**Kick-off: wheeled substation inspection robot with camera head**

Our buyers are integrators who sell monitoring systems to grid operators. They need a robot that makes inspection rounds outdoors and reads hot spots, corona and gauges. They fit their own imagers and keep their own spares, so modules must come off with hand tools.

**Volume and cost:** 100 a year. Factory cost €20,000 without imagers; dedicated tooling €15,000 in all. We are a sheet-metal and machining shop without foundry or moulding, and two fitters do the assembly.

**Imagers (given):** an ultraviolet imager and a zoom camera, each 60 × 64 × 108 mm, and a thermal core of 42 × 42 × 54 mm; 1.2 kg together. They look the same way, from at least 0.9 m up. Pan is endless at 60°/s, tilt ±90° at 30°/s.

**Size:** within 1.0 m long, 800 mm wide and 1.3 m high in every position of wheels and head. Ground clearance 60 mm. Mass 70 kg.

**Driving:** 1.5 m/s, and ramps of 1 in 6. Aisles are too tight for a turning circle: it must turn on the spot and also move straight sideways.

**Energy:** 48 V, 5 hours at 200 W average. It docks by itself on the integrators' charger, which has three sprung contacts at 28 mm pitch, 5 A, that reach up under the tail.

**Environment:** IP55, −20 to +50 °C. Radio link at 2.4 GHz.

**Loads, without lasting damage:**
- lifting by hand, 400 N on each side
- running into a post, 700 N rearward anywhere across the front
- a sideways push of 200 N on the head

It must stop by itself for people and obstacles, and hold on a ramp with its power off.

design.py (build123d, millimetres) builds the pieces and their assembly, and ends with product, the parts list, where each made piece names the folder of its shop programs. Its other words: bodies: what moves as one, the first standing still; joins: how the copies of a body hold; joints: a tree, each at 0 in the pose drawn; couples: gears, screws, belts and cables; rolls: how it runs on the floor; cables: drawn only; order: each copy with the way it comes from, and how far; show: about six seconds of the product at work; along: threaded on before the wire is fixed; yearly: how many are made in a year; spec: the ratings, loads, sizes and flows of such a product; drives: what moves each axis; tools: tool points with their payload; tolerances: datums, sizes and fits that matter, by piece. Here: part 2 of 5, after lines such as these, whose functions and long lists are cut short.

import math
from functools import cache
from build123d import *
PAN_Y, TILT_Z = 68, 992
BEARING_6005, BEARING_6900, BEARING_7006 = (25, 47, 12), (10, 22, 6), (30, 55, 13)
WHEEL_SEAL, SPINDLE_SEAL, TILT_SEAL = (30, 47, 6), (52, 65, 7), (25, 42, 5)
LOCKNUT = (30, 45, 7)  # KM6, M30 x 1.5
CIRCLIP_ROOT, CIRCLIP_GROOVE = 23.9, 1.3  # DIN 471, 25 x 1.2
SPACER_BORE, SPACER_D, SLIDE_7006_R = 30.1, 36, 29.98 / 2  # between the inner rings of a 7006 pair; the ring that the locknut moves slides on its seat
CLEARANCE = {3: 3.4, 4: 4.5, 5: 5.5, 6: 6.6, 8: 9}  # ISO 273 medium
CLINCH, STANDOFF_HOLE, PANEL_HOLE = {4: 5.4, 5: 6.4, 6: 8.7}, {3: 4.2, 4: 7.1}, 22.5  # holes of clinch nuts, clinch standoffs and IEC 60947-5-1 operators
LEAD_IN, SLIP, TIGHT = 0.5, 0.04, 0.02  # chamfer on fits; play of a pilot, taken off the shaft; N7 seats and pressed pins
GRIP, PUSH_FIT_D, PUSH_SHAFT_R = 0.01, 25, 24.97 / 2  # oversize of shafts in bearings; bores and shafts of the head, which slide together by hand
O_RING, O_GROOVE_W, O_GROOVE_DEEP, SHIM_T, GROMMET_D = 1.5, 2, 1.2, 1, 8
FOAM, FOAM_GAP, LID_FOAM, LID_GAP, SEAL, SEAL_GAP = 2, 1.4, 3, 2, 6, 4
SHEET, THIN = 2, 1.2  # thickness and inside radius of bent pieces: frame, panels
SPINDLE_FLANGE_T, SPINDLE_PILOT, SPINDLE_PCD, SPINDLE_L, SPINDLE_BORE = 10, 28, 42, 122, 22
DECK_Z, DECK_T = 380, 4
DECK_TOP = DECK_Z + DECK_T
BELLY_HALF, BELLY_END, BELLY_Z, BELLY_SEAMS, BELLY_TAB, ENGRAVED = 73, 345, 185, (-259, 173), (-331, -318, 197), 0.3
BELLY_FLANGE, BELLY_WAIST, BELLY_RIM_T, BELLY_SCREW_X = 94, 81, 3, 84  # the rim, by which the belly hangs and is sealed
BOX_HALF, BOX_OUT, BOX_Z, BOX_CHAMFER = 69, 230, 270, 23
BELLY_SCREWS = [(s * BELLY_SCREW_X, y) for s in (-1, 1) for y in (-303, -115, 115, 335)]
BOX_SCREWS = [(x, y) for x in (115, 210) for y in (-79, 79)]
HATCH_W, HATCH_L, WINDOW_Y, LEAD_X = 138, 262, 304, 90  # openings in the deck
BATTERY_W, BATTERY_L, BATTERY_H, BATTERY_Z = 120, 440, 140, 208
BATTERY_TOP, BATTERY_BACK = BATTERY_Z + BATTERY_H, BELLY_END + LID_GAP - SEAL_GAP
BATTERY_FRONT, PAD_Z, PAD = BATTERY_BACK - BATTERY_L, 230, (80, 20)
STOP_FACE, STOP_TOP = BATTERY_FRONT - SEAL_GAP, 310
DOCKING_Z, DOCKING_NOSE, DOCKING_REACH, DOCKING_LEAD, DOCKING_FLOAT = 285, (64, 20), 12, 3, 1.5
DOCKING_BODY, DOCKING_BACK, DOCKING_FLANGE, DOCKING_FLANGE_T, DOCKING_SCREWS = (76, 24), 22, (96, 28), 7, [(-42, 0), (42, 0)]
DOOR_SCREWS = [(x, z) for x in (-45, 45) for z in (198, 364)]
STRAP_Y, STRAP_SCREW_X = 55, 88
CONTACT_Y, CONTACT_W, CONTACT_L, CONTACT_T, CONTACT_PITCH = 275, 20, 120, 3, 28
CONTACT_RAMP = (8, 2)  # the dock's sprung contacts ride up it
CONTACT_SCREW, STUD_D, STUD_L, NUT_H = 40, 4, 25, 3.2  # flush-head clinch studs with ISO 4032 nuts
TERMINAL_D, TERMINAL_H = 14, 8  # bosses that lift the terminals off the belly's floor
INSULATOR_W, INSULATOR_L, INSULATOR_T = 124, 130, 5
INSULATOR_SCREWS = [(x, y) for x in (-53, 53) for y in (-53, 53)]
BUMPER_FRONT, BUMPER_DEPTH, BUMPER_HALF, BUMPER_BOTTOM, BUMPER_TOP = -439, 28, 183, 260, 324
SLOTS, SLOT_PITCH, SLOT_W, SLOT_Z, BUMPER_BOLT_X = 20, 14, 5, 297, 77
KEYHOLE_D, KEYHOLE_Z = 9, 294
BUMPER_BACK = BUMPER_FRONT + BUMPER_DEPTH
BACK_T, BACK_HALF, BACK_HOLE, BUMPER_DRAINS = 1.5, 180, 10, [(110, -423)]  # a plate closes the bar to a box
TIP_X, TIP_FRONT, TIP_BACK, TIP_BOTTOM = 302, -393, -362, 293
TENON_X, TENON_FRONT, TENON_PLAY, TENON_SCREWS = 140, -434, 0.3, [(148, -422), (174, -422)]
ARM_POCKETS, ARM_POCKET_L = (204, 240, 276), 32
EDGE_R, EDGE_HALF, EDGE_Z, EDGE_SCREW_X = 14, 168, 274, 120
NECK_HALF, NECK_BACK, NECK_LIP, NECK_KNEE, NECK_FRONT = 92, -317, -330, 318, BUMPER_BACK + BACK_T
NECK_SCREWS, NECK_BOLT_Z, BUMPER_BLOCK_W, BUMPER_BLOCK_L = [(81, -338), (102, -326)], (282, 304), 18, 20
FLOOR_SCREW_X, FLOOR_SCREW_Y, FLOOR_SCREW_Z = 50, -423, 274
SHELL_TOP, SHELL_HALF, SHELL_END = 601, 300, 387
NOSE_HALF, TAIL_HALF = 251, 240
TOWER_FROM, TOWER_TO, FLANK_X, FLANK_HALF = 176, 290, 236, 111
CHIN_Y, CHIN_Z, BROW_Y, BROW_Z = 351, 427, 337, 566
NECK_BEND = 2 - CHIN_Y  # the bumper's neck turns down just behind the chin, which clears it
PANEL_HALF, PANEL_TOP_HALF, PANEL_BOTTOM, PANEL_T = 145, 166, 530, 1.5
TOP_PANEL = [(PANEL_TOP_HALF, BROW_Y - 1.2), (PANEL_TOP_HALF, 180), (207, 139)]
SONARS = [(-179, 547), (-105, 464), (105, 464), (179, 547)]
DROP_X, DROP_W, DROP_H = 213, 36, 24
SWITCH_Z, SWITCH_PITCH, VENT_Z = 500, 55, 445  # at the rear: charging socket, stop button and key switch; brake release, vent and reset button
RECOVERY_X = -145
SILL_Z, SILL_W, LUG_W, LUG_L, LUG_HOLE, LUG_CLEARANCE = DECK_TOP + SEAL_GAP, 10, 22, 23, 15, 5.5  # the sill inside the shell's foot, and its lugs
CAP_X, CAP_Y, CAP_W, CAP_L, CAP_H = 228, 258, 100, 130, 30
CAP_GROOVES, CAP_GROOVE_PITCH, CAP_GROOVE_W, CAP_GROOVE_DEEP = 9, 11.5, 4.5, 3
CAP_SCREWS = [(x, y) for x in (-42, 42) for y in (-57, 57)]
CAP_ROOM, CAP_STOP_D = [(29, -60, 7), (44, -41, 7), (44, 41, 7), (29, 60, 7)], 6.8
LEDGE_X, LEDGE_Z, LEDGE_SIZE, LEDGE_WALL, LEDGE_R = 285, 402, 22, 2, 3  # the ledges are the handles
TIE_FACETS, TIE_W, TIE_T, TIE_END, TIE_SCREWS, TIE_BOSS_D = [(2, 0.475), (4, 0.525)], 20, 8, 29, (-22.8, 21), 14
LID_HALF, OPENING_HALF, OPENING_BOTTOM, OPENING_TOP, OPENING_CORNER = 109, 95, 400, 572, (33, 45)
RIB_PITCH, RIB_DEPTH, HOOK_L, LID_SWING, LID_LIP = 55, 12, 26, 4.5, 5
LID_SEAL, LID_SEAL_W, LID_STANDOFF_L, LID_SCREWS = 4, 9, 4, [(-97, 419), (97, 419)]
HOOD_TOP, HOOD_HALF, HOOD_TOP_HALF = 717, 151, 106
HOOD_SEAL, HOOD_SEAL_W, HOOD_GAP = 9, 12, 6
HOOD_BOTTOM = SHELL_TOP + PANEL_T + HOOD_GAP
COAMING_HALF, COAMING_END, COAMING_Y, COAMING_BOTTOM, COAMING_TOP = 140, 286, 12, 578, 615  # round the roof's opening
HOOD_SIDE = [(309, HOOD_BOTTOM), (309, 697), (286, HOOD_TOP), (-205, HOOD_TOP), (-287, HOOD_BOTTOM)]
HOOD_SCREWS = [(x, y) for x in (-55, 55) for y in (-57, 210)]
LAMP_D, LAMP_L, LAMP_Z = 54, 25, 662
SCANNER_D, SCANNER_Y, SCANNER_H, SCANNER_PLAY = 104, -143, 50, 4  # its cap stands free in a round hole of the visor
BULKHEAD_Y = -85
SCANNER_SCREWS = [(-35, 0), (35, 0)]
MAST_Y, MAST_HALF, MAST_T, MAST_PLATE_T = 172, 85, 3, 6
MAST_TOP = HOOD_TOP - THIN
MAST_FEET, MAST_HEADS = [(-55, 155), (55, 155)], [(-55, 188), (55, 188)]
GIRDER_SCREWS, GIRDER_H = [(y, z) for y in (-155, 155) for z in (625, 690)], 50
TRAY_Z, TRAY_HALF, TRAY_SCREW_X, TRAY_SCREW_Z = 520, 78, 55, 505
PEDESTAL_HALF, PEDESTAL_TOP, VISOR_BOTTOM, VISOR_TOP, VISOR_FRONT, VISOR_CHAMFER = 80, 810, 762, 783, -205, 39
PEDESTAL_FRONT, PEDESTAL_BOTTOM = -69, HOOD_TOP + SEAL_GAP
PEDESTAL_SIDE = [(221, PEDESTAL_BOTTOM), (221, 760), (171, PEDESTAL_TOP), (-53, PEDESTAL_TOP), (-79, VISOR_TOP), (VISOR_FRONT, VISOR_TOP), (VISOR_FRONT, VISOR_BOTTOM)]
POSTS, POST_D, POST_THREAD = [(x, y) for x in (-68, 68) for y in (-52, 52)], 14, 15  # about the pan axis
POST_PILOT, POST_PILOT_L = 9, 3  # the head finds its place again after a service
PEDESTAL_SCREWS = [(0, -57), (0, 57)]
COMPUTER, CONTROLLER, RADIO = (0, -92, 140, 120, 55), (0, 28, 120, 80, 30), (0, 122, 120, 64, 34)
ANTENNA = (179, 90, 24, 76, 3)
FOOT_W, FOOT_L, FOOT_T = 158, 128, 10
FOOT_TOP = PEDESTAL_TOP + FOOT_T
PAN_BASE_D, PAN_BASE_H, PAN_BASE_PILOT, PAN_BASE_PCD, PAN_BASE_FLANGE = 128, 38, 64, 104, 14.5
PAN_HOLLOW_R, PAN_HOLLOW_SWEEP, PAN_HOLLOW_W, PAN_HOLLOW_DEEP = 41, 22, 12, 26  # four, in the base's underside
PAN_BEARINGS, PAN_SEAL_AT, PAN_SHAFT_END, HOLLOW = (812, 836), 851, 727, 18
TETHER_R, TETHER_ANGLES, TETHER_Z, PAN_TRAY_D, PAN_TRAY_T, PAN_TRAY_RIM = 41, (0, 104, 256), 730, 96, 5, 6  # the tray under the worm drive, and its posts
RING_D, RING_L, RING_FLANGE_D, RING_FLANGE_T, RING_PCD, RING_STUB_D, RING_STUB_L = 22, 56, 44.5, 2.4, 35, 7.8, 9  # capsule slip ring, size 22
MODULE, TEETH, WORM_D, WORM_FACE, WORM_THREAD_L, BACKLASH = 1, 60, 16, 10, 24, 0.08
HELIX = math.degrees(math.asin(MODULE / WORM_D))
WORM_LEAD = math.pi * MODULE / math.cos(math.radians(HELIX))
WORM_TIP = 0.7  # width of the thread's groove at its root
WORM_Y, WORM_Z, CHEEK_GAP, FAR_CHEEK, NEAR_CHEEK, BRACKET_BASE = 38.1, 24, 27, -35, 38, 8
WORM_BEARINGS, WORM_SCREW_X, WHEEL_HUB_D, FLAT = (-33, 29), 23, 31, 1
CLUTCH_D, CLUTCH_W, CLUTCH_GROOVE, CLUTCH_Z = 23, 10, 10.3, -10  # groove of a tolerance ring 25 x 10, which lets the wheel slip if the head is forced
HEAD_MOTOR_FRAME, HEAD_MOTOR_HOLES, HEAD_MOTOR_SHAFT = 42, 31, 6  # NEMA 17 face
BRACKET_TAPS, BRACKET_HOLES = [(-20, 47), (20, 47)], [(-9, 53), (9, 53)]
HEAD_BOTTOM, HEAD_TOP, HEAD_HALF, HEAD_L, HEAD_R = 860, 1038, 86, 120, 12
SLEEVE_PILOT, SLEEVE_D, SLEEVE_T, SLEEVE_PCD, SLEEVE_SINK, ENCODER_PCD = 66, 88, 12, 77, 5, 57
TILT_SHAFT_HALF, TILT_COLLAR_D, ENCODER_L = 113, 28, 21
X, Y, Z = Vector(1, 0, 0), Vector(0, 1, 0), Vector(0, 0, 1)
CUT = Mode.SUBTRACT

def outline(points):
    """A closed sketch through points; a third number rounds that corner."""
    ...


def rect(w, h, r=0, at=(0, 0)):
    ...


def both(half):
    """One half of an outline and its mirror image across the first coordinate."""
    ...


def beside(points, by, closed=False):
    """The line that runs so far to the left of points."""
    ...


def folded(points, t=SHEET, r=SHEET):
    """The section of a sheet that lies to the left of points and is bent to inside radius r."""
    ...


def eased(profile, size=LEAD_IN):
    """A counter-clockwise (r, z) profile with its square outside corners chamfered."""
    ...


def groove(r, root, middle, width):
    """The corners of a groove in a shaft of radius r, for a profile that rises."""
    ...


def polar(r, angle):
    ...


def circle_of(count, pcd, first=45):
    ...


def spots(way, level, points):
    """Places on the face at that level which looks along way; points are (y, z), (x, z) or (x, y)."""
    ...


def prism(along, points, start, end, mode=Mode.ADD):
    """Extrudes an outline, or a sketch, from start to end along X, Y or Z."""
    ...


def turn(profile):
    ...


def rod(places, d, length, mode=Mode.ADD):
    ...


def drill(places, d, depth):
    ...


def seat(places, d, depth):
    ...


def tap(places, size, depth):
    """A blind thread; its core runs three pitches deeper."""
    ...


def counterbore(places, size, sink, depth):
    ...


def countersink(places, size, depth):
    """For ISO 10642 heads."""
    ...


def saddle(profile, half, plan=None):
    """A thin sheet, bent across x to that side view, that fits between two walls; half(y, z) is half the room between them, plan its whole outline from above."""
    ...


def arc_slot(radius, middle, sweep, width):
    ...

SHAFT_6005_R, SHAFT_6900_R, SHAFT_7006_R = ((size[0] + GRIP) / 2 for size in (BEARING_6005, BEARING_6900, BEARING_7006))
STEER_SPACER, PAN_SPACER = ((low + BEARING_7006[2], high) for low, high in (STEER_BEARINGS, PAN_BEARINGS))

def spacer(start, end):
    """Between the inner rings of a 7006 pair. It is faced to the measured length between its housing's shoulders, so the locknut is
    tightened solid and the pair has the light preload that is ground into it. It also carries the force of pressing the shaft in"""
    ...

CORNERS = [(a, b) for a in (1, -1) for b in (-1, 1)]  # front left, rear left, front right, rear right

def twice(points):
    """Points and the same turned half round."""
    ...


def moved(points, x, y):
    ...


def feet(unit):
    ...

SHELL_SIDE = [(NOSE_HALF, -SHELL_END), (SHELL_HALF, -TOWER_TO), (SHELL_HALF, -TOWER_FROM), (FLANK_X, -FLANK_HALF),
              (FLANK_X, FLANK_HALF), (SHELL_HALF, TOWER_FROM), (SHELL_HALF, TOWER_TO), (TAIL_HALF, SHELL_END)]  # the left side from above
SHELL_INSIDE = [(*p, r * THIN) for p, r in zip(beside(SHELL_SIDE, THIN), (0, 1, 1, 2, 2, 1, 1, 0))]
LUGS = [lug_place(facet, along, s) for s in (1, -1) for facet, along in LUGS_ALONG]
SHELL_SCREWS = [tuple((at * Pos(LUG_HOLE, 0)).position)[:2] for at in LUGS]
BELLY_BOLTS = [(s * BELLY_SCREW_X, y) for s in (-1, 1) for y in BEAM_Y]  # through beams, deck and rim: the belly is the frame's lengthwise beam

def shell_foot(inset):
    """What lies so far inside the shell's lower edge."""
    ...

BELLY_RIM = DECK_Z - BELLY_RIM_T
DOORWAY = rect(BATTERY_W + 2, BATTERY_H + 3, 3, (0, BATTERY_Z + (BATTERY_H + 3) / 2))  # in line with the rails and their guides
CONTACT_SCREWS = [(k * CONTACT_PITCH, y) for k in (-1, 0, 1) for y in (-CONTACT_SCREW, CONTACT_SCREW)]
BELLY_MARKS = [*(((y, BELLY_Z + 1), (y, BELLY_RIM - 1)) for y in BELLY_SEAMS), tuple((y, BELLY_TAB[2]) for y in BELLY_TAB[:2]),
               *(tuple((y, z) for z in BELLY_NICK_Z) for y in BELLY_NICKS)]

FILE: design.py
@cache
def make_left_belly_side():
    with BuildPart() as part:
        prism(X, [(-BELLY_END, BELLY_Z, 2 * SHEET), (BELLY_END, BELLY_Z, 2 * SHEET), (BELLY_END, BELLY_RIM), (-BELLY_END, BELLY_RIM)], BELLY_HALF - THIN, BELLY_HALF)
        for (y0, z0), (y1, z1) in BELLY_MARKS:  # the seams and the tabs are engraved in one plate
            prism(X, rect(y1 - y0 + ENGRAVED, z1 - z0 + ENGRAVED, at=((y0 + y1) / 2, (z0 + z1) / 2)), BELLY_HALF - ENGRAVED, BELLY_HALF, CUT)
    return part.part


@cache
def make_right_belly_side():
    with BuildPart() as part:
        add(make_left_belly_side())
        mirror(about=Plane.YZ, mode=Mode.REPLACE)
    return part.part


@cache
def make_belly_rim():
    """A closed frame, welded on the belly's four walls, that lies flat under the deck"""
    neck, box, inside = NECK_BACK + 3, BOX_HALF + 34, HATCH_W / 2
    with BuildPart() as part:
        prism(Z, both([(BELLY_HALF, -BELLY_END), (BELLY_HALF, neck, 2), (BELLY_FLANGE, neck, 4), (BELLY_FLANGE, -box, 4), (BELLY_WAIST, -box, 4),
                       (BELLY_WAIST, box, 4), (BELLY_FLANGE, box, 4), (BELLY_FLANGE, BELLY_END, 4)]), BELLY_RIM, DECK_Z)
        prism(Z, both([(inside - 14, 12 - BELLY_END, 6), (inside, 45 - BELLY_END, 6), (inside, BELLY_END - 45, 6), (inside - 14, BELLY_END - 12, 6)]), BELLY_RIM, DECK_Z, CUT)
        drill(spots(Z, DECK_Z, BELLY_SCREWS), CLEARANCE[4], BELLY_RIM_T)
        drill(spots(Z, DECK_Z, BELLY_BOLTS), CLINCH[6], BELLY_RIM_T)
    return part.part


@cache
def make_side_box():
    start, knee, lip = BELLY_HALF + 0.5, BOX_OUT - BOX_CHAMFER, BOX_HALF + 19
    with BuildPart() as part:
        prism(X, folded([(-lip, DECK_Z - THIN), (-BOX_HALF, DECK_Z - THIN), (-BOX_HALF, BOX_Z), (BOX_HALF, BOX_Z), (BOX_HALF, DECK_Z - THIN), (lip, DECK_Z - THIN)], THIN, THIN), start, BOX_OUT)
        prism(Y, [(start, BOX_Z), (knee - 5, BOX_Z), (knee - 5, BOX_Z + 6), (knee + 6, BOX_Z + 6), (BOX_OUT, BOX_Z + BOX_CHAMFER), (BOX_OUT, DECK_Z), (start, DECK_Z)], -lip, lip, Mode.INTERSECT)
        prism(Y, folded([(knee - 3, BOX_Z), (knee, BOX_Z), (BOX_OUT, BOX_Z + BOX_CHAMFER), (BOX_OUT, DECK_Z - 0.5)], THIN, THIN), THIN + 0.2 - BOX_HALF, BOX_HALF - THIN - 0.2)
        prism(Z, rect(4, 2 * BOX_HALF - 12, at=(knee - 4, 0)), BOX_Z, BOX_Z + THIN)
        prism(Z, rect(2 * BELLY_WAIST + 2, 2 * lip), BELLY_RIM - 1, DECK_Z, CUT)  # room for the belly's rim
        drill(spots(Z, DECK_Z, BOX_SCREWS), CLEARANCE[4], THIN)
    return part.part


@cache
def make_battery_rail():
    wall, guide = BELLY_HALF - THIN, BATTERY_W / 2 + 1
    with BuildPart() as part:
        steps = [(wall - THIN, BATTERY_Z + 40), (wall - THIN, BATTERY_Z + 28), (guide, BATTERY_Z + 12), (guide, BATTERY_Z), (guide - 16, BATTERY_Z)]
        prism(Y, folded(steps, THIN, THIN), 2 - BATTERY_L / 2, BATTERY_L / 2 - 2)
    return part.part


@cache
def make_battery_stop():
    half = BELLY_HALF - THIN
    with BuildPart() as part:
        prism(X, folded([(STOP_FACE - 15, BATTERY_Z), (STOP_FACE, BATTERY_Z), (STOP_FACE, STOP_TOP), (STOP_FACE - 10, STOP_TOP)]), -half, half)
        prism(Y, rect(*(size + 2 * DOCKING_FLOAT for size in DOCKING_NOSE), 3, (0, DOCKING_Z)), STOP_FACE - SHEET, STOP_FACE, CUT)
        drill(spots(Y, STOP_FACE, moved(DOCKING_SCREWS, 0, DOCKING_Z)), CLEARANCE[4], SHEET)
    return part.part


@cache
def make_battery_strap():
    """It hangs through the deck, just clear of the battery, and keeps it on its rails."""
    side, foot, low = HATCH_W / 2 - 1, STRAP_SCREW_X + 10, BATTERY_TOP + 2
    with BuildPart() as part:
        prism(Y, folded([(-foot, DECK_TOP), (-side, DECK_TOP), (-side, low), (side, low), (side, DECK_TOP), (foot, DECK_TOP)]), -12, 12)
        drill(spots(-Z, DECK_TOP, twice([(STRAP_SCREW_X, 0)])), CLEARANCE[4], SHEET)
    return part.part


@cache
def make_battery_pad():
    with BuildPart() as part:
        prism(Z, rect(*PAD, 6), 0, SEAL)
    return part.part


@cache
def make_battery_door():
    half, face = BELLY_HALF + 0.5 + SHEET, BELLY_END + LID_GAP + SHEET
    with BuildPart() as part:
        prism(Z, folded([(half, face - 16), (half, face), (-half, face), (-half, face - 16)]), BELLY_Z + 2, BELLY_RIM - 2)
        drill(spots(Y, face, DOOR_SCREWS), CLEARANCE[4], SHEET)
    return part.part


def gasket(outside, inside, thick, holes=(), d=0):
    with BuildPart() as part:
        prism(Z, outside, 0, thick)
        prism(Z, inside, 0, thick, CUT)
        if holes:
            drill(spots(Z, thick, holes), d, thick)
    return part.part


@cache
def make_door_gasket():
    """The standoffs of the door's screws stand in its holes, and set its squeeze."""
    bottom, top = BELLY_Z + 2 * SHEET, BELLY_RIM - 3
    return gasket(rect(2 * BELLY_HALF - 4, top - bottom, 3, (0, (top + bottom) / 2)), DOORWAY, LID_FOAM, DOOR_SCREWS, STANDOFF_HOLE[4] + 0.4)


@cache
def make_contact_insulator():
    with BuildPart() as part:
        prism(Z, rect(INSULATOR_W, INSULATOR_L, 6), -INSULATOR_T, 0)
        drill(spots(Z, 0, INSULATOR_SCREWS), CLEARANCE[5], INSULATOR_T)
        rod(spots(Z, TERMINAL_H, CONTACT_SCREWS), TERMINAL_D, TERMINAL_H)
        drill(spots(Z, TERMINAL_H, CONTACT_SCREWS), CLEARANCE[4], TERMINAL_H + INSULATOR_T)
    return part.part


@cache
def make_charging_strip():
    with BuildPart() as part:
        prism(Z, rect(CONTACT_W, CONTACT_L, 4), 0, CONTACT_T)
        for s in (-1, 1):
            prism(X, [(s * (CONTACT_L / 2 - CONTACT_RAMP[0]), 0), (s * CONTACT_L / 2, 0), (s * CONTACT_L / 2, CONTACT_RAMP[1])], -CONTACT_W / 2, CONTACT_W / 2, CUT)
        drill(spots(-Z, 0, twice([(0, CONTACT_SCREW)])), STUD_D, CONTACT_T)
    return part.part


KEYHOLES = [(x, KEYHOLE_Z) for x in (-BUMPER_BOLT_X, BUMPER_BOLT_X)]
NECK_BOLTS = [(x, z) for x, _ in KEYHOLES for z in NECK_BOLT_Z]
FLOOR_SCREWS = [(x, FLOOR_SCREW_Y) for x, _ in KEYHOLES]
FLOOR_BOLTS = [(x, FLOOR_SCREW_Z) for x in (-FLOOR_SCREW_X, FLOOR_SCREW_X)]
EDGE_SCREWS = [(x, EDGE_Z) for x in (-EDGE_SCREW_X, EDGE_SCREW_X)]


@cache
def make_bumper_neck():
    bottom, inner = BUMPER_BOTTOM + 0.5, NECK_HALF - 2 * SHEET
    top, knee = Vector(0, NECK_BEND, DECK_Z), Vector(0, NECK_FRONT, NECK_KNEE)
    slope = (knee - top).normalized()
    with BuildPart() as part:
        prism(X, folded([(NECK_LIP, DECK_Z), (top.Y, top.Z), (knee.Y, knee.Z), (NECK_FRONT, bottom)]), -inner, inner)
        across = Plane(origin=top + slope * 7, x_dir=X, z_dir=slope)
        channel = folded([(NECK_HALF, -8), (NECK_HALF, 0), (-NECK_HALF, 0), (-NECK_HALF, -8)])
        extrude(across * outline(channel), amount=(knee - top).length - 14, dir=slope)
        (y0, z0), (y1, z1) = beside([(top.Y, top.Z), (knee.Y, knee.Z)], 6)
        root = DECK_Z - 4 * SHEET
        cheek = [(NECK_BACK, bottom), (NECK_BACK, root), (y0 - 3, root), (y1, z1), (NECK_FRONT, z1 - 4.6), (NECK_FRONT, bottom)]
        ear = folded([(NECK_HALF + 18, DECK_Z), (NECK_HALF - SHEET, DECK_Z), (NECK_HALF - SHEET, root)])
        for s in (-1, 1):
            prism(X, cheek, s * (NECK_HALF - SHEET), s * NECK_HALF)
            prism(Y, [(s * x, *rest) for x, *rest in ear], NECK_BACK - 18, NECK_BACK)
        relief = [beside([(top.Y, top.Z), tuple(top + slope * 2.5)[1:]], by)[1] for by in (-1, 2 * SHEET)]
        prism(X, [*relief, (NECK_LIP, relief[1][1]), (NECK_LIP, DECK_Z), (relief[0][0], DECK_Z)], -BELLY_HALF - 0.5, BELLY_HALF + 0.5, CUT)  # room for the belly's rim
        drill(spots(Z, DECK_Z, both(NECK_SCREWS)), CLEARANCE[4], SHEET)
        drill(spots(-Y, NECK_FRONT, NECK_BOLTS), CLEARANCE[5], SHEET)
        drill(spots(-Y, NECK_FRONT, [(0, EDGE_Z)]), GROMMET_D, SHEET)
    return part.part


@cache
def make_neck_floor():
    with BuildPart() as part:
        prism(X, folded([(BUMPER_FRONT + 4, BUMPER_BOTTOM - SHEET), (-BELLY_END, BUMPER_BOTTOM - SHEET), (-BELLY_END, FLOOR_SCREW_Z + 9)]), -BELLY_HALF, BELLY_HALF)
        prism(Z, [(-NECK_HALF, BUMPER_FRONT + 4, 3), (NECK_HALF, BUMPER_FRONT + 4, 3), (NECK_HALF, -BELLY_END - 7), (-NECK_HALF, -BELLY_END - 7)], BUMPER_BOTTOM - SHEET, BUMPER_BOTTOM)
        drill(spots(Y, -BELLY_END, FLOOR_BOLTS), CLEARANCE[5], SHEET)
        drill(spots(Y, -BELLY_END, [(0, EDGE_Z)]), GROMMET_D, SHEET)
        drill(spots(Z, BUMPER_BOTTOM, FLOOR_SCREWS), CLEARANCE[5], SHEET)
    return part.part


@cache
def make_bumper_bar():
    with BuildPart() as part:
        prism(X, folded([(BUMPER_BACK, BUMPER_TOP), (BUMPER_FRONT, BUMPER_TOP), (BUMPER_FRONT, BUMPER_BOTTOM), (BUMPER_BACK, BUMPER_BOTTOM)], SHEET, 1.5 * SHEET), -BUMPER_HALF, BUMPER_HALF)
        for plane, middle, length, deep in ((Plane.XZ.offset(-BUMPER_FRONT), BUMPER_TOP, 2 * (BUMPER_TOP - SLOT_Z) + SLOT_W, 5), (Plane.XY.offset(BUMPER_TOP), BUMPER_FRONT, 46, 5)):
            with BuildSketch(plane):
                with Locations((0, middle)), GridLocations(SLOT_PITCH, 1, SLOTS, 1):
                    SlotOverall(length, SLOT_W, rotation=90)
            extrude(amount=-deep, mode=CUT)
        drill(spots(-Y, BUMPER_FRONT, KEYHOLES), KEYHOLE_D, SHEET)
        drill(spots(-Y, BUMPER_FRONT, EDGE_SCREWS), CLEARANCE[4], SHEET)
        drill(spots(-Y, BUMPER_FRONT, [(0, EDGE_Z)]), GROMMET_D, SHEET)
        drill(spots(Z, BUMPER_TOP, both(TENON_SCREWS)), CLEARANCE[4], BUMPER_TOP - BUMPER_BOTTOM)
        drill(spots(-Z, BUMPER_BOTTOM, FLOOR_SCREWS + both(BUMPER_DRAINS)), CLEARANCE[5], SHEET)
    return part.part


@cache
def make_bumper_back():
    with BuildPart() as part:
        prism(Y, rect(2 * BACK_HALF, BUMPER_TOP - BUMPER_BOTTOM, at=(0, (BUMPER_TOP + BUMPER_BOTTOM) / 2)), BUMPER_BACK, NECK_FRONT)
        drill(spots(Y, NECK_FRONT, NECK_BOLTS), CLEARANCE[5], BACK_T)
        drill(spots(Y, NECK_FRONT, [*EDGE_SCREWS, (0, EDGE_Z)]), BACK_HOLE, BACK_T)  # for the safety edge's screws and its lead
    return part.part


def arm_pocket(middle):
    """The outline and the floor of a pocket in the arm's back."""
    share = (middle + ARM_POCKET_L / 2 - BUMPER_HALF) / (TIP_X - BUMPER_HALF)
    bottom, top = round(BUMPER_BOTTOM + share * (TIP_BOTTOM - BUMPER_BOTTOM)) + 4, BUMPER_TOP - 4
    return rect(ARM_POCKET_L, top - bottom, 11, (middle, (top + bottom) / 2)), round(BUMPER_FRONT + share * (TIP_FRONT - BUMPER_FRONT)) + 3


@cache
def make_left_bumper_arm():
    root, back, tenon = BUMPER_HALF + TENON_PLAY, BUMPER_BACK - TENON_PLAY, TENON_X
    with BuildPart() as part:
        prism(Z, [(tenon, TENON_FRONT), (root, TENON_FRONT), (root, BUMPER_FRONT), (TIP_X, TIP_FRONT), (TIP_X, TIP_BACK), (root, back, 12), (tenon, back)], BUMPER_BOTTOM, BUMPER_TOP)
        side = [(tenon, BUMPER_BOTTOM + SHEET), (root, BUMPER_BOTTOM + SHEET), (root, BUMPER_BOTTOM), (TIP_X, TIP_BOTTOM), (TIP_X, BUMPER_TOP), (root, BUMPER_TOP), (root, BUMPER_TOP - SHEET), (tenon, BUMPER_TOP - SHEET)]
        prism(Y, side, BUMPER_FRONT, TIP_BACK, Mode.INTERSECT)
        for pocket, floor in map(arm_pocket, ARM_POCKETS):
            prism(Y, pocket, floor, TIP_BACK, CUT)
        prism(Y, rect(ARM_POCKET_L, 28, 11, ((tenon + root) / 2, (BUMPER_BOTTOM + BUMPER_TOP) / 2)), arm_pocket(ARM_POCKETS[0])[1], back, CUT)
        tap(spots(Z, BUMPER_TOP - SHEET, TENON_SCREWS) + spots(-Z, BUMPER_BOTTOM + SHEET, TENON_SCREWS), 4, 12)
    return part.part


@cache
def make_right_bumper_arm():
    with BuildPart() as part:
        add(make_left_bumper_arm())
        mirror(about=Plane.YZ, mode=Mode.REPLACE)
    return part.part


@cache
def make_bumper_block():
    """It slides into the bar from one end, and takes the screws of the neck and its floor"""
    front, bottom, top = BUMPER_BACK - BUMPER_BLOCK_L, BUMPER_BOTTOM + SHEET, BUMPER_TOP - 3 * SHEET
    with BuildPart() as part:
        prism(X, [(front, bottom), (BUMPER_BACK, bottom), (BUMPER_BACK, top), (front, top)], -BUMPER_BLOCK_W / 2, BUMPER_BLOCK_W / 2)
        tap(spots(Y, BUMPER_BACK, [(0, z) for z in NECK_BOLT_Z]) + spots(-Z, bottom, [(0, FLOOR_SCREW_Y)]), 5, 11.5)
    return part.part


# ---------------------------------------------------------------- Mast

@cache
def make_mast_wall():
    top, web = MAST_TOP - MAST_PLATE_T, MAST_HALF - 2 * MAST_T
    with BuildPart() as part:
        prism(X, folded([(MAST_Y - 30, DECK_TOP), (MAST_Y, DECK_TOP), (MAST_Y, top - MAST_T), (MAST_Y + 25, top - MAST_T)], MAST_T, MAST_T), 4 - web, web - 4)
        prism(Z, folded([(MAST_HALF, MAST_Y - 24), (MAST_HALF, MAST_Y), (-MAST_HALF, MAST_Y), (-MAST_HALF, MAST_Y - 24)], MAST_T, MAST_T), DECK_TOP + 10, top - 10)
        prism(Y, rect(120, 70, 12, (0, 450)), MAST_Y - MAST_T, MAST_Y, CUT)
        prism(Y, rect(120, 140, 12, (0, 608)), MAST_Y - MAST_T, MAST_Y, CUT)
        drill(spots(-Z, DECK_TOP, MAST_FEET), CLEARANCE[5], MAST_T)
        drill(spots(Z, top, MAST_HEADS), CLEARANCE[5], MAST_T)
        drill(spots(Y, MAST_Y, [(x, TRAY_SCREW_Z) for x in (-TRAY_SCREW_X, TRAY_SCREW_X)]), CLEARANCE[5], MAST_T)
        drill(spots(X, MAST_HALF, [p for p in GIRDER_SCREWS if p[0] > 0]), CLINCH[4], 2 * MAST_HALF)
    return part.part


@cache
def make_mast_girder():
    """It carries the head's posts to the walls, and braces these."""
    top, (y, low) = MAST_TOP - MAST_PLATE_T, GIRDER_SCREWS[2]
    with BuildPart() as part:
        prism(Y, folded([(MAST_HALF + THIN, low - 10), (MAST_HALF + THIN, top), (59, top)], THIN, THIN), -y - 10, y + 10)
        prism(X, both([(y - 15, low - 10), (y - 60, top - GIRDER_H, 12)]), MAST_HALF, MAST_HALF + THIN, CUT)
        drill(spots(-X, MAST_HALF, GIRDER_SCREWS), CLEARANCE[5], THIN)
        drill(spots(Z, top, [(x, s * (PAN_Y + y)) for x, y in POSTS if x > 0 for s in (-1, 1)]), CLEARANCE[6], THIN)
    return part.part


TRAY_UNIT_SCREWS = feet(COMPUTER) + feet(CONTROLLER) + feet(RADIO)


@cache
def make_electronics_tray():
    end = MAST_Y - MAST_T
    with BuildPart() as part:
        prism(X, folded([(end, TRAY_Z - 25), (end, TRAY_Z), (-end, TRAY_Z), (-end, TRAY_Z - 25)]), 7 - TRAY_HALF, TRAY_HALF - 7)
        prism(Y, folded([(TRAY_HALF, TRAY_Z - 16), (TRAY_HALF, TRAY_Z), (-TRAY_HALF, TRAY_Z), (-TRAY_HALF, TRAY_Z - 16)]), 7 - end, end - 7)
        drill(spots(Y, end, [(x, TRAY_SCREW_Z) for x in (-TRAY_SCREW_X, TRAY_SCREW_X)]), CLINCH[5], 2 * end)
        drill(spots(Z, TRAY_Z, TRAY_UNIT_SCREWS), CLEARANCE[4], SHEET)
        for x, y, length, width, _ in (COMPUTER, CONTROLLER, RADIO):
            prism(Z, rect(length / 2 - 22, width - 16, 8, (x, y)), TRAY_Z - SHEET, TRAY_Z, CUT)
    return part.part


@cache
def make_mast_plate():
    bottom = MAST_TOP - MAST_PLATE_T
    with BuildPart() as part:
        prism(Z, rect(2 * MAST_HALF, 417, 10, (0, 11.5)), bottom, MAST_TOP)
        prism(Z, rect(94, 350, 15), bottom, MAST_TOP, CUT)
        for d, points in ((5, twice(MAST_HEADS)), (4, HOOD_SCREWS), (CLEARANCE[6], moved(POSTS, 0, PAN_Y))):
            drill(spots(Z, MAST_TOP, points), d, MAST_PLATE_T)
    return part.part


POST_L = PEDESTAL_TOP - MAST_TOP
POST_END = POST_L + POST_PILOT_L
POST = eased([(0, 0), (POST_D / 2, 0), (POST_D / 2, POST_L), (POST_PILOT / 2 - 0.05, POST_L), (POST_PILOT / 2 - 0.05, POST_END), (0, POST_END)])


@cache
def make_head_post():
    with BuildPart() as part:
        turn(POST)
        tap(spots(Z, POST_END, [(0, 0)]) + spots(-Z, 0, [(0, 0)]), 6, POST_THREAD)
    return part.part


# ---------------------------------------------------------------- Shell

NOSE = [(-BROW_Y, SHELL_TOP), (-SHELL_END, BROW_Z), (-SHELL_END, CHIN_Z), (-CHIN_Y, DECK_Z)]
CHIN = Vector(0, CHIN_Y - SHELL_END, CHIN_Z - DECK_Z).normalized()
BROW = Plane(origin=(0, *NOSE[1]), x_dir=X, z_dir=X.cross(Vector(0, *NOSE[0]) - Vector(0, *NOSE[1])))
DROP_SENSORS = [Plane(origin=Vector(x, -CHIN_Y, DECK_Z) + CHIN * 27, x_dir=X, z_dir=X.cross(CHIN)).location for x in (-DROP_X, DROP_X)]
DROP_FACE = both([(DROP_W / 2 - 6, -DROP_H / 2), (DROP_W / 2, 6 - DROP_H / 2), (DROP_W / 2, DROP_H / 2 - 6), (DROP_W / 2 - 6, DROP_H / 2)])
SWITCHES = [(k * SWITCH_PITCH, z) for z in (SWITCH_Z, VENT_Z) for k in (-1, 0, 1)] + [(RECOVERY_X, SWITCH_Z)]
OPENING = both([(OPENING_HALF - OPENING_CORNER[0], OPENING_BOTTOM, 8), (OPENING_HALF, OPENING_BOTTOM + OPENING_CORNER[1], 8), (OPENING_HALF, OPENING_TOP, 8)])
CAP_PLACES = [(a * CAP_X, b * CAP_Y) for a, b in CORNERS]
HOOD_OPENING = [(x, y, 2 * THIN * (k % 2 == 0)) for k, (x, y, _) in enumerate(rect(2 * COAMING_HALF, 2 * COAMING_END, at=(0, COAMING_Y)))]  # round where the coaming is bent


def shell_room(y, z):
    """Half the width between the side walls, near either end."""
    slant = (SHELL_HALF - (NOSE_HALF if y < 0 else TAIL_HALF)) / (SHELL_END - TOWER_TO)
    return SHELL_HALF - (abs(y) - TOWER_TO) * slant - THIN * math.hypot(1, slant)


@cache
def make_shell_saddle():
    with BuildPart() as part:
        saddle([(-y, z) for y, z in reversed(NOSE)] + NOSE, shell_room, both([(SHELL_INSIDE[0][0], -SHELL_END - 1), *SHELL_INSIDE, (SHELL_INSIDE[-1][0], SHELL_END + 1)]))
        # openings under the hood and the caps, and windows for the radio behind the black panels
        for opening in [HOOD_OPENING, *(moved(both(CAP_ROOM), *at) for at in CAP_PLACES), *(rect(34, 264, 8, (x, 0)) for x in (-ANTENNA[0], ANTENNA[0]))]:
            prism(Z, opening, SHELL_TOP - THIN, SHELL_TOP, CUT)
        drill(spots(Z, SHELL_TOP, [p for at in CAP_PLACES for p in moved(CAP_SCREWS, *at)]), CLINCH[4], THIN)
        for way, holes in ((Location(), SONARS), (Rot(0, 0, 180), SONARS + SWITCHES)):
            drill([way * at for at in spots(-Y, -SHELL_END, holes)], PANEL_HOLE, THIN)
            for at, opening in [(BROW.location, rect(2 * PANEL_HALF - 16, 41, 6, (0, 30))), *((at, beside(DROP_FACE, 2, closed=True)) for at in DROP_SENSORS)]:
                extrude(way * at * outline(opening), amount=THIN, both=True, mode=CUT)
    return part.part


@cache
def make_left_side_wall():
    with BuildPart() as part:
        prism(Z, folded(SHELL_SIDE, THIN, THIN), DECK_Z, SHELL_TOP)
        for end, tower in (SHELL_SIDE[:2], SHELL_SIDE[:-3:-1]):
            way = (Vector(tower) - Vector(end)).normalized()
            facet = Plane(origin=end, x_dir=way, z_dir=way.cross(Z))
            brow, chin = (SHELL_END - BROW_Y) / abs(way.Y), (SHELL_END - CHIN_Y) / abs(way.Y)
            for corner in ([(0, BROW_Z), (brow, SHELL_TOP), (0, SHELL_TOP)], [(0, CHIN_Z), (0, DECK_Z), (chin, DECK_Z)]):
                extrude(facet * outline(corner), amount=2 * THIN, both=True, mode=CUT)
        prism(X, OPENING, FLANK_X - THIN, FLANK_X, CUT)
        drill(spots(X, FLANK_X, LID_SCREWS), STANDOFF_HOLE[4], THIN)
    return part.part


@cache
def make_right_side_wall():
    with BuildPart() as part:
        add(make_left_side_wall())
        mirror(about=Plane.YZ, mode=Mode.REPLACE)
    return part.part


@cache
def make_shell_sill():
    """One flat frame, to which the walls and chins are drawn for welding. It comes straight down on the deck's seal, and the standoffs
    in its lugs, whose holes are drilled after welding, set the squeeze"""
    end = CHIN_Y + ((SILL_Z - DECK_Z) * -CHIN.Y - THIN) / CHIN.Z
    with BuildPart() as part:
        prism(Z, outline(both(SHELL_INSIDE)) & outline(rect(2 * SHELL_HALF, 2 * end)), SILL_Z, SILL_Z + SHEET)
        prism(Z, shell_foot(SILL_W), SILL_Z, SILL_Z + SHEET, CUT)
        for at in LUGS:
            extrude(at * outline([(SILL_W / 2, -LUG_W / 2), (LUG_L, -LUG_W / 2, 6), (LUG_L, LUG_W / 2, 6), (SILL_W / 2, LUG_W / 2)]), amount=SHEET, dir=Z)
        drill(spots(Z, SILL_Z + SHEET, SHELL_SCREWS), STANDOFF_HOLE[4], SHEET)
    return part.part


@cache
def make_coaming():
    """Two of them are welded in the roof's opening. They are the beam under the hood's seal, and an upstand behind it"""
    with BuildPart() as part:
        prism(Z, folded([(COAMING_HALF, THIN - COAMING_END), (COAMING_HALF, COAMING_END), (-COAMING_HALF, COAMING_END)], THIN, THIN), COAMING_BOTTOM, COAMING_TOP)
    return part.part


@cache
def make_nose_panel():
    run = (Vector(*NOSE[0]) - Vector(*NOSE[1])).length - 1
    with BuildPart() as part:
        prism(X, folded([(-SHELL_END, PANEL_BOTTOM), NOSE[1], tuple(BROW.from_local_coords((0, 4)))[1:]], PANEL_T, 2 * THIN), -PANEL_HALF, PANEL_HALF)
        extrude(BROW * outline(both([(PANEL_HALF, 4), (PANEL_TOP_HALF, run)])), amount=PANEL_T, dir=BROW.z_dir)
    return part.part


@cache
def make_top_panel():
    with BuildPart() as part:
        prism(Z, both([(x, -y) for x, y in TOP_PANEL] + TOP_PANEL[::-1]), SHELL_TOP, SHELL_TOP + PANEL_T)
        prism(Z, rect(2 * COAMING_HALF + 3, 2 * COAMING_END + 3, 2, (0, COAMING_Y)), SHELL_TOP, SHELL_TOP + PANEL_T, CUT)
    return part.part


LID_X = FLANK_X - THIN + LID_STANDOFF_L
LID_PIVOT = (FLANK_X - THIN, OPENING_TOP + HOOK_L - 2.5)

@cache
def make_flank_lid():
    """Its ribs hook loosely behind the opening's upper edge. It swings shut, and two screws behind the ledge draw it on to their standoffs.
    Its lower edge is a lip for the fingers"""
    face, knee = LID_X + THIN, DECK_Z + 1 + LID_LIP
    with BuildPart() as part:
        prism(Y, folded([(face + LID_LIP, knee - LID_LIP), (face, knee), (face, SHELL_TOP)], THIN, THIN), -LID_HALF, LID_HALF)
        drill(spots(X, face, LID_SCREWS), CLEARANCE[4], THIN)
    return part.part


@cache
def make_lid_rib():
    """Its hook bears well above the gasket, which is squeezed only as the lid swings shut; its heel rides up on the opening's lower edge."""
    (inside, nose), back, heel, tip = LID_PIVOT, LID_X - RIB_DEPTH, OPENING_BOTTOM + 0.2, OPENING_TOP + HOOK_L
    with BuildPart() as part:
        side = [(LID_X, heel), (LID_X, OPENING_TOP - 1), (inside - 2.5, OPENING_TOP - 1), (inside, nose), (inside - 2.5, tip), (back, tip, 2), (back, heel + 6, 2), (inside - 1, heel)]
        prism(Y, side, -SHEET / 2, SHEET / 2)
    return part.part


LEDGE_SLANT = (TOWER_FROM - FLANK_HALF) / (SHELL_HALF - FLANK_X)
LEDGE_HALF = FLANK_HALF + (LEDGE_X - FLANK_X) * LEDGE_SLANT


@cache
def make_side_ledge():
    half = LEDGE_SIZE / 2
    with BuildPart() as part:
        prism(Y, rect(LEDGE_SIZE, LEDGE_SIZE, LEDGE_R), -TOWER_TO, TOWER_TO)
        prism(Y, rect(LEDGE_SIZE - 2 * LEDGE_WALL, LEDGE_SIZE - 2 * LEDGE_WALL, LEDGE_R - LEDGE_WALL), -TOWER_TO, TOWER_TO, CUT)
        prism(Z, [(x, s * (LEDGE_HALF + x * LEDGE_SLANT)) for x, s in ((-LEDGE_SIZE, -1), (LEDGE_SIZE, -1), (LEDGE_SIZE, 1), (-LEDGE_SIZE, 1))], -LEDGE_SIZE, LEDGE_SIZE, Mode.INTERSECT)
        drill(spots(-Z, -half, [(0, 0)]), 3, LEDGE_WALL)  # vent for welding, and drain
    return part.part


@cache
def make_ledge_boss():
    """Welded under a ledge, and faced after welding to the level of the deck's underside"""
    height = LEDGE_Z - LEDGE_SIZE / 2 - DECK_Z
    with BuildPart() as part:
        rod(spots(Z, height, [(0, 0)]), TIE_BOSS_D, height)
        tap(spots(-Z, 0, [(0, 0)]), 4, 6)
    return part.part


@cache
def make_lifting_tie():
    """It takes the force of lifting from a ledge's boss to the deck; its groove clears the shell's lower edge"""
    half = TIE_W / 2
    start = TIE_SCREWS[0] - half
    with BuildPart() as part:
        prism(Z, [(start, -half, half - 0.1), (TIE_END, -half, 4), (TIE_END, half, 4), (start, half, half - 0.1)], -TIE_T, 0)
        prism(Z, rect(4.5, TIE_W + 2, at=(-THIN / 2, 0)), -1, 0, CUT)
        drill(spots(Z, 0, [(x, 0) for x in TIE_SCREWS]), CLEARANCE[4], TIE_T)
    return part.part


@cache
def make_corner_cap():
    with BuildPart() as part:
        prism(Z, rect(CAP_W, CAP_L, 8), 0, CAP_H)
        fillet(part.edges().group_by(Axis.Z)[-1], 2)
        with BuildSketch(Plane.XZ, mode=Mode.PRIVATE) as band:
            with Locations((0, CAP_H / 2)):
                Rectangle(CAP_W + 2, CAP_H + 2)
            Rectangle(CAP_W - 2 * CAP_GROOVE_DEEP, 2 * (CAP_H - CAP_GROOVE_DEEP), mode=CUT)
        for k in range(CAP_GROOVES):
            y = (k - (CAP_GROOVES - 1) / 2) * CAP_GROOVE_PITCH
            prism(Y, band.sketch_local, y - CAP_GROOVE_W / 2, y + CAP_GROOVE_W / 2, CUT)
        prism(Z, both(CAP_ROOM), 0, CAP_H - 5, CUT)  # room for the steering motor
        rod(spots(Z, 0, CAP_SCREWS), CAP_STOP_D, FOAM_GAP)  # stops that set the gasket's squeeze
        counterbore(spots(Z, CAP_H, CAP_SCREWS), 4, 7, CAP_H + FOAM_GAP)
    return part.part


@cache
def make_cap_gasket():
    return gasket(rect(CAP_W - 1, CAP_L - 1, 7.5), both(CAP_ROOM), FOAM, CAP_SCREWS, CAP_STOP_D + 0.2)


def foam_frame(half, front, back, width, thick=SEAL):
    """Under the rim of a cover, which sinks into it."""
    middle = (0, (front + back) / 2)
    return gasket(rect(2 * half, back - front, 0, middle), rect(2 * (half - width), back - front - 2 * width, 2, middle), thick)


@cache
def make_hood_gasket():
    # the hollow of the profile isn't drawn
    return foam_frame(HOOD_HALF + 5, HOOD_SIDE[-1][0] - 5, HOOD_SIDE[0][0] + 5, HOOD_SEAL_W, HOOD_SEAL)


@cache
def make_pedestal_gasket():
    return foam_frame(PEDESTAL_HALF + 2, PEDESTAL_FRONT - 2, PEDESTAL_SIDE[0][0] + 2, 6)


HOOD_LEAN = math.atan2(HOOD_HALF - HOOD_TOP_HALF, HOOD_TOP - HOOD_BOTTOM)
HOOD_SLOPE = (Vector(0, *HOOD_SIDE[-2]) - Vector(0, *HOOD_SIDE[-1])).normalized()
LAMP_PLACE = [Plane(origin=Vector(0, *HOOD_SIDE[-1]) + HOOD_SLOPE * ((LAMP_Z - HOOD_BOTTOM) / HOOD_SLOPE.Z), x_dir=X, z_dir=X.cross(HOOD_SLOPE)).location]


@cache
def make_hood():
    with BuildPart() as part:
        saddle(HOOD_SIDE, lambda y, z: HOOD_HALF - (z - HOOD_BOTTOM) * math.tan(HOOD_LEAN) - THIN / math.cos(HOOD_LEAN))
        drill(LAMP_PLACE, PANEL_HOLE, THIN)
        # openings under the pedestal and the scanner
        prism(Z, rect(2 * PEDESTAL_HALF - 8, 251, 3, (0, 76.5)), MAST_TOP, HOOD_TOP, CUT)
        drill(spots(Z, HOOD_TOP, [(0, SCANNER_Y)]), 30, THIN)
        drill(spots(Z, HOOD_TOP, HOOD_SCREWS + moved(SCANNER_SCREWS, 0, SCANNER_Y)), CLEARANCE[4], THIN)
    return part.part


@cache
def make_hood_cheek():
    """Flat, from its lower edge; turned over, it serves the other side."""
    with BuildPart() as part:
        prism(X, [(y, (z - HOOD_BOTTOM) / math.cos(HOOD_LEAN), 2 * THIN * (z > HOOD_BOTTOM)) for y, z in HOOD_SIDE], -THIN / 2, THIN / 2)
    return part.part


ENCODER_COLLAR_R, ENCODER_SCREW_Z = 17.5, 3 - ENCODER_L
KEY_HOLE = spots(-Y, PEDESTAL_FRONT, [(0, TETHER_Z - ENCODER_SCREW_Z)])  # behind the scanner, for the pan encoder's set screw
PEDESTAL_PLAN = [(PEDESTAL_HALF - VISOR_CHAMFER, VISOR_FRONT), (PEDESTAL_HALF, VISOR_FRONT + VISOR_CHAMFER), (PEDESTAL_HALF, SHELL_END)]
PEDESTAL_INSIDE = both([(*p, r * THIN) for p, r in zip(beside([(PEDESTAL_PLAN[0][0] - 5, VISOR_FRONT - 5), *PEDESTAL_PLAN[1:]], THIN), (0, 1, 0))])


@cache
def make_pedestal():
    with BuildPart() as part:
        saddle(PEDESTAL_SIDE, lambda y, z: min(PEDESTAL_HALF - THIN, PEDESTAL_PLAN[0][0] + y - VISOR_FRONT - THIN * math.sqrt(2)), PEDESTAL_INSIDE)
        # openings under the foot plate
        prism(Z, rect(130, 92, 8, (0, PAN_Y)), PEDESTAL_TOP - THIN, PEDESTAL_TOP, CUT)
        drill(spots(Z, PEDESTAL_TOP, moved(POSTS, 0, PAN_Y)), POST_D + 1, THIN)
        drill(spots(Z, PEDESTAL_TOP, moved(PEDESTAL_SCREWS, 0, PAN_Y)), CLINCH[4], THIN)
    return part.part


@cache
def make_pedestal_front():
    with BuildPart() as part:
        prism(X, folded([(VISOR_FRONT + THIN, VISOR_BOTTOM), (PEDESTAL_FRONT, VISOR_BOTTOM), (PEDESTAL_FRONT, PEDESTAL_BOTTOM)], THIN, THIN), -PEDESTAL_HALF, PEDESTAL_HALF)
        prism(Z, PEDESTAL_INSIDE, HOOD_TOP, PEDESTAL_TOP, Mode.INTERSECT)
        drill(spots(-Z, VISOR_BOTTOM, [(0, SCANNER_Y)]), SCANNER_D + 2 * SCANNER_PLAY, THIN)
        drill(KEY_HOLE, GROMMET_D, THIN)
    return part.part


@cache
def make_visor_bulkhead():
    """It shuts the pedestal off from the scanner's hole in the visor"""
    with BuildPart() as part:
        prism(Y, rect(2 * (PEDESTAL_HALF - THIN), VISOR_TOP - VISOR_BOTTOM - 2 * THIN, at=(0, (VISOR_TOP + VISOR_BOTTOM) / 2)), BULKHEAD_Y, BULKHEAD_Y + THIN)
    return part.part


@cache
def make_left_pedestal_cheek():
    root = PEDESTAL_PLAN[1][1] + 5
    with BuildPart() as part:
        top = [(*p, r * THIN) for p, r in zip(PEDESTAL_SIDE, (0, 2, 2, 2, 1))]
        side = [*top, (root, VISOR_TOP), (root, VISOR_BOTTOM), (PEDESTAL_FRONT, VISOR_BOTTOM, THIN), (PEDESTAL_FRONT, PEDESTAL_BOTTOM)]
        prism(X, side, PEDESTAL_HALF - THIN, PEDESTAL_HALF)
        prism(Z, folded([*PEDESTAL_PLAN[:2], (PEDESTAL_HALF, root)], THIN, THIN), VISOR_BOTTOM, VISOR_TOP)
    return part.part


@cache
def make_right_pedestal_cheek():
    with BuildPart() as part:
        add(make_left_pedestal_cheek())
        mirror(about=Plane.YZ, mode=Mode.REPLACE)
    return part.part


# ---------------------------------------------------------------- Pan unit

TETHERS = [polar(TETHER_R, angle) for angle in TETHER_ANGLES]


@cache
def make_foot_plate():
    with BuildPart() as part:
        prism(Z, rect(FOOT_W, FOOT_L, 6), 0, FOOT_T)
        seat(spots(Z, FOOT_T, [(0, 0)]), PAN_BASE_PILOT, FOOT_T)
        drill(spots(Z, FOOT_T, POSTS), CLEARANCE[6], FOOT_T)
        drill(spots(-Z, 0, POSTS), POST_PILOT, POST_PILOT_L + 0.5)
        drill(spots(Z, FOOT_T, circle_of(4, PAN_BASE_PCD)), 8, FOOT_T)
        drill(spots(Z, FOOT_T, [(-y, x) for x, y in BRACKET_HOLES]), 5, FOOT_T)
        drill(spots(Z, FOOT_T, TETHERS), 4, FOOT_T)
        countersink(spots(Z, FOOT_T, PEDESTAL_SCREWS), 4, FOOT_T)
    return part.part


SEAT_7006_R = (BEARING_7006[1] - TIGHT) / 2
PAN_BASE = eased([
    (SEAT_7006_R, PAN_BEARINGS[0] - FOOT_TOP), ((PAN_BASE_PILOT - SLIP) / 2, PAN_BEARINGS[0] - FOOT_TOP), ((PAN_BASE_PILOT - SLIP) / 2, 0), (PAN_BASE_D / 2, 0),
    (PAN_BASE_D / 2, 24), (PAN_BASE_D / 2 - 7, 31), (48, 31), (48, PAN_BASE_H), (SPINDLE_SEAL[1] / 2, PAN_BASE_H), (SPINDLE_SEAL[1] / 2, PAN_SEAL_AT - FOOT_TOP),
    (SEAT_7006_R, PAN_SEAL_AT - FOOT_TOP), (SEAT_7006_R, PAN_BEARINGS[1] - FOOT_TOP), (24.5, PAN_BEARINGS[1] - FOOT_TOP),
    (24.5, PAN_BEARINGS[0] + BEARING_7006[2] - FOOT_TOP), (SEAT_7006_R, PAN_BEARINGS[0] + BEARING_7006[2] - FOOT_TOP)])
FLUTES = [quarter + angle for quarter in range(0, 360, 90) for angle in (-22, -7.5, 7.5, 22)]


@cache
def make_pan_base():
    with BuildPart() as part:
        turn(PAN_BASE)
        for angles, width, root, floor in ((range(45, 360, 90), 22, PAN_BASE_PCD / 2 - 11, PAN_BASE_FLANGE), (FLUTES, 9, 51, 6)):
            with BuildSketch(Plane.XY.offset(floor)):
                with Locations(*[Rot(0, 0, angle) * Pos(root + 25, 0) for angle in angles]):
                    SlotOverall(50, width)
            extrude(amount=PAN_BASE_H, mode=CUT)
        for quarter in range(0, 360, 90):
            prism(Z, arc_slot(PAN_HOLLOW_R, quarter, PAN_HOLLOW_SWEEP, PAN_HOLLOW_W), 0, PAN_HOLLOW_DEEP, CUT)
        drill(spots(Z, PAN_BASE_FLANGE, circle_of(4, PAN_BASE_PCD)), CLEARANCE[8], PAN_BASE_FLANGE)
    return part.part


PAN_WHEEL_Z = PEDESTAL_TOP - WORM_Z
PAN_THREAD = (PAN_BEARINGS[0] - LOCKNUT[2] - 2 - HEAD_BOTTOM, PAN_BEARINGS[0] + 1 - HEAD_BOTTOM)
PAN_CLUTCH_Z = PAN_WHEEL_Z + CLUTCH_Z - HEAD_BOTTOM
PAN_CIRCLIP_Z = PAN_WHEEL_Z - WORM_Z - HEAD_BOTTOM  # the wheel is shut in between a shoulder and a circlip
PAN_SHAFT = eased([
    (HOLLOW / 2, PAN_SHAFT_END - HEAD_BOTTOM), (PUSH_SHAFT_R, PAN_SHAFT_END - HEAD_BOTTOM),
    *groove(PUSH_SHAFT_R, CIRCLIP_ROOT / 2, PAN_CIRCLIP_Z - CIRCLIP_GROOVE / 2, CIRCLIP_GROOVE), *groove(PUSH_SHAFT_R, CLUTCH_D / 2, PAN_CLUTCH_Z, CLUTCH_GROOVE),
    (PUSH_SHAFT_R, PAN_WHEEL_Z + WORM_FACE / 2 - HEAD_BOTTOM), (13.8, PAN_WHEEL_Z + WORM_FACE / 2 - HEAD_BOTTOM), (13.8, PAN_THREAD[0]), (SLIDE_7006_R, PAN_THREAD[0] + 1.2),
    (SLIDE_7006_R, PAN_SPACER[1] - 1 - HEAD_BOTTOM), (SHAFT_7006_R, PAN_SPACER[1] - HEAD_BOTTOM),
    (SHAFT_7006_R, -SPINDLE_FLANGE_T - 1), (17.5, -SPINDLE_FLANGE_T - 1), (17.5, -SPINDLE_FLANGE_T), (SPINDLE_SEAL[0] / 2, -SPINDLE_FLANGE_T), (SPINDLE_SEAL[0] / 2, 0),
    ((SPINDLE_PILOT - SLIP) / 2, 0), ((SPINDLE_PILOT - SLIP) / 2, 4), (HOLLOW / 2, 4)])


@cache
def make_pan_shaft():
    with BuildPart() as part:
        turn(PAN_SHAFT)
        drill(spots(Z, 0, circle_of(4, SPINDLE_PCD)), 5, SPINDLE_FLANGE_T)
    return part.part


@cache
def make_pan_spacer():
    with BuildPart() as part:
        turn(spacer(*PAN_SPACER))
    return part.part


PAN_TRAY = eased([(13.5, -PAN_TRAY_T), (PAN_TRAY_D / 2, -PAN_TRAY_T), (PAN_TRAY_D / 2, PAN_TRAY_RIM), (PAN_TRAY_D / 2 - 2, PAN_TRAY_RIM), (PAN_TRAY_D / 2 - 2, 0), (21, 0), (21, -1), (13.5, -1)])
RING_SCREWS = circle_of(3, RING_PCD, 0)


@cache
def make_pan_tray():
    """The encoder stands in it and the slip ring hangs under it; it catches the worm's grease"""
    with BuildPart() as part:
        turn(PAN_TRAY)
        for d, points in ((CLEARANCE[4], TETHERS), (4, RING_SCREWS), (3, circle_of(2, ENCODER_PCD, 90))):
            drill(spots(Z, 0, points), d, PAN_TRAY_T)
    return part.part


# ---------------------------------------------------------------- Worm drive, for pan and tilt

WHEEL_PITCH_R = MODULE * TEETH / math.cos(math.radians(HELIX)) / 2
WHEEL_BORE = [(PUSH_FIT_D / 2 + LEAD_IN, WORM_FACE / 2), (PUSH_FIT_D / 2, WORM_FACE / 2 - LEAD_IN), (PUSH_FIT_D / 2, LEAD_IN - WORM_Z), (PUSH_FIT_D / 2 + LEAD_IN, -WORM_Z)]
WHEEL_HUB = [*WHEEL_BORE, (WHEEL_HUB_D / 2 - LEAD_IN, -WORM_Z), (WHEEL_HUB_D / 2, LEAD_IN - WORM_Z)]
WORM_END, WORM_SOCKET, WORM_NECK_R = WORM_BEARINGS[1] + BEARING_6900[2], 18, 6.5
WORM = eased([
    (0, WORM_BEARINGS[0]), (SHAFT_6900_R, WORM_BEARINGS[0]), (SHAFT_6900_R, WORM_BEARINGS[0] + BEARING_6900[2]), (WORM_NECK_R, WORM_BEARINGS[0] + BEARING_6900[2]),
    (WORM_NECK_R, -WORM_THREAD_L / 2), (WORM_D / 2 + MODULE, -WORM_THREAD_L / 2, 0), (WORM_D / 2 + MODULE, WORM_THREAD_L / 2, 0), (WORM_NECK_R, WORM_THREAD_L / 2),
    (WORM_NECK_R, WORM_BEARINGS[1]), (SHAFT_6900_R, WORM_BEARINGS[1]), (SHAFT_6900_R, WORM_END), (0, WORM_END)])


def tooth_ring():
    """The transverse outline of the involute teeth."""
    pressure = math.atan(math.tan(math.radians(20)) / math.cos(math.radians(HELIX)))
    base, half = WHEEL_PITCH_R * math.cos(pressure), math.pi / TEETH / 2 - BACKLASH / WHEEL_PITCH_R / 2
    radii = (WHEEL_PITCH_R - 1.25 * MODULE, WHEEL_PITCH_R, WHEEL_PITCH_R + 1.5 * MODULE)
    flank = [(r, math.degrees(half + math.tan(pressure) - pressure - math.tan(math.acos(base / r)) + math.acos(base / r))) for r in radii]
    edges = []
    for k in range(TEETH):
        middle = (k + 0.5) * 360 / TEETH
        up, down = [polar(r, middle - a) for r, a in flank], [polar(r, middle + a) for r, a in reversed(flank)]
        edges += [Edge.make_three_point_arc(*up), Edge.make_line(up[-1], down[0]), Edge.make_three_point_arc(*down),
                  Edge.make_line(down[-1], polar(radii[0], middle + 360 / TEETH - flank[0][1]))]
    return Face(Wire(edges))


@cache
def make_worm_wheel():
    # bought as a lapped set with its worm; its flanks wrap round the worm, and are drawn as helical ones
    twist = math.degrees(WORM_FACE * math.tan(math.radians(HELIX)) / WHEEL_PITCH_R)
    with BuildPart() as part:
        add(Solid.extrude_linear_with_rotation(Pos(0, 0, -WORM_FACE / 2) * Rot(0, 0, -twist / 2) * tooth_ring(), (0, 0, 0), (0, 0, WORM_FACE), twist))
        Torus(WORM_Y, WORM_Y - WHEEL_PITCH_R - MODULE, mode=CUT)  # the throat
        drill(spots(Z, WORM_FACE / 2, [(0, 0)]), WHEEL_HUB_D, WORM_FACE)
        turn([*WHEEL_HUB, (WHEEL_HUB_D / 2, WORM_FACE / 2)])
    return part.part


@cache
def make_worm():
    root, top = WORM_D / 2 - 1.25 * MODULE, WORM_D / 2 + MODULE + 0.3
    mouth = WORM_TIP / 2 + (top - root) * math.tan(math.radians(20))
    gap = Plane.XZ * outline([(root, -WORM_TIP / 2), (top, -mouth), (top, mouth), (root, WORM_TIP / 2)])
    one_turn = Solid.sweep(gap.face(), Edge.make_helix(WORM_LEAD, WORM_LEAD, root), is_frenet=True)
    with BuildPart() as part:
        turn(WORM)
        for k in range(-5, 5):
            add(Pos(0, 0, k * WORM_LEAD) * one_turn, mode=CUT)
        drill(spots(Z, WORM_END, [(0, 0)]), HEAD_MOTOR_SHAFT, WORM_SOCKET)
        drill(spots(Y, WORM_NECK_R, [(0, WORM_SCREW_X)]), 3, WORM_NECK_R)
    return part.part


HEAD_MOTOR_SCREWS = [p[:2] for p in rect(HEAD_MOTOR_HOLES, HEAD_MOTOR_HOLES)]
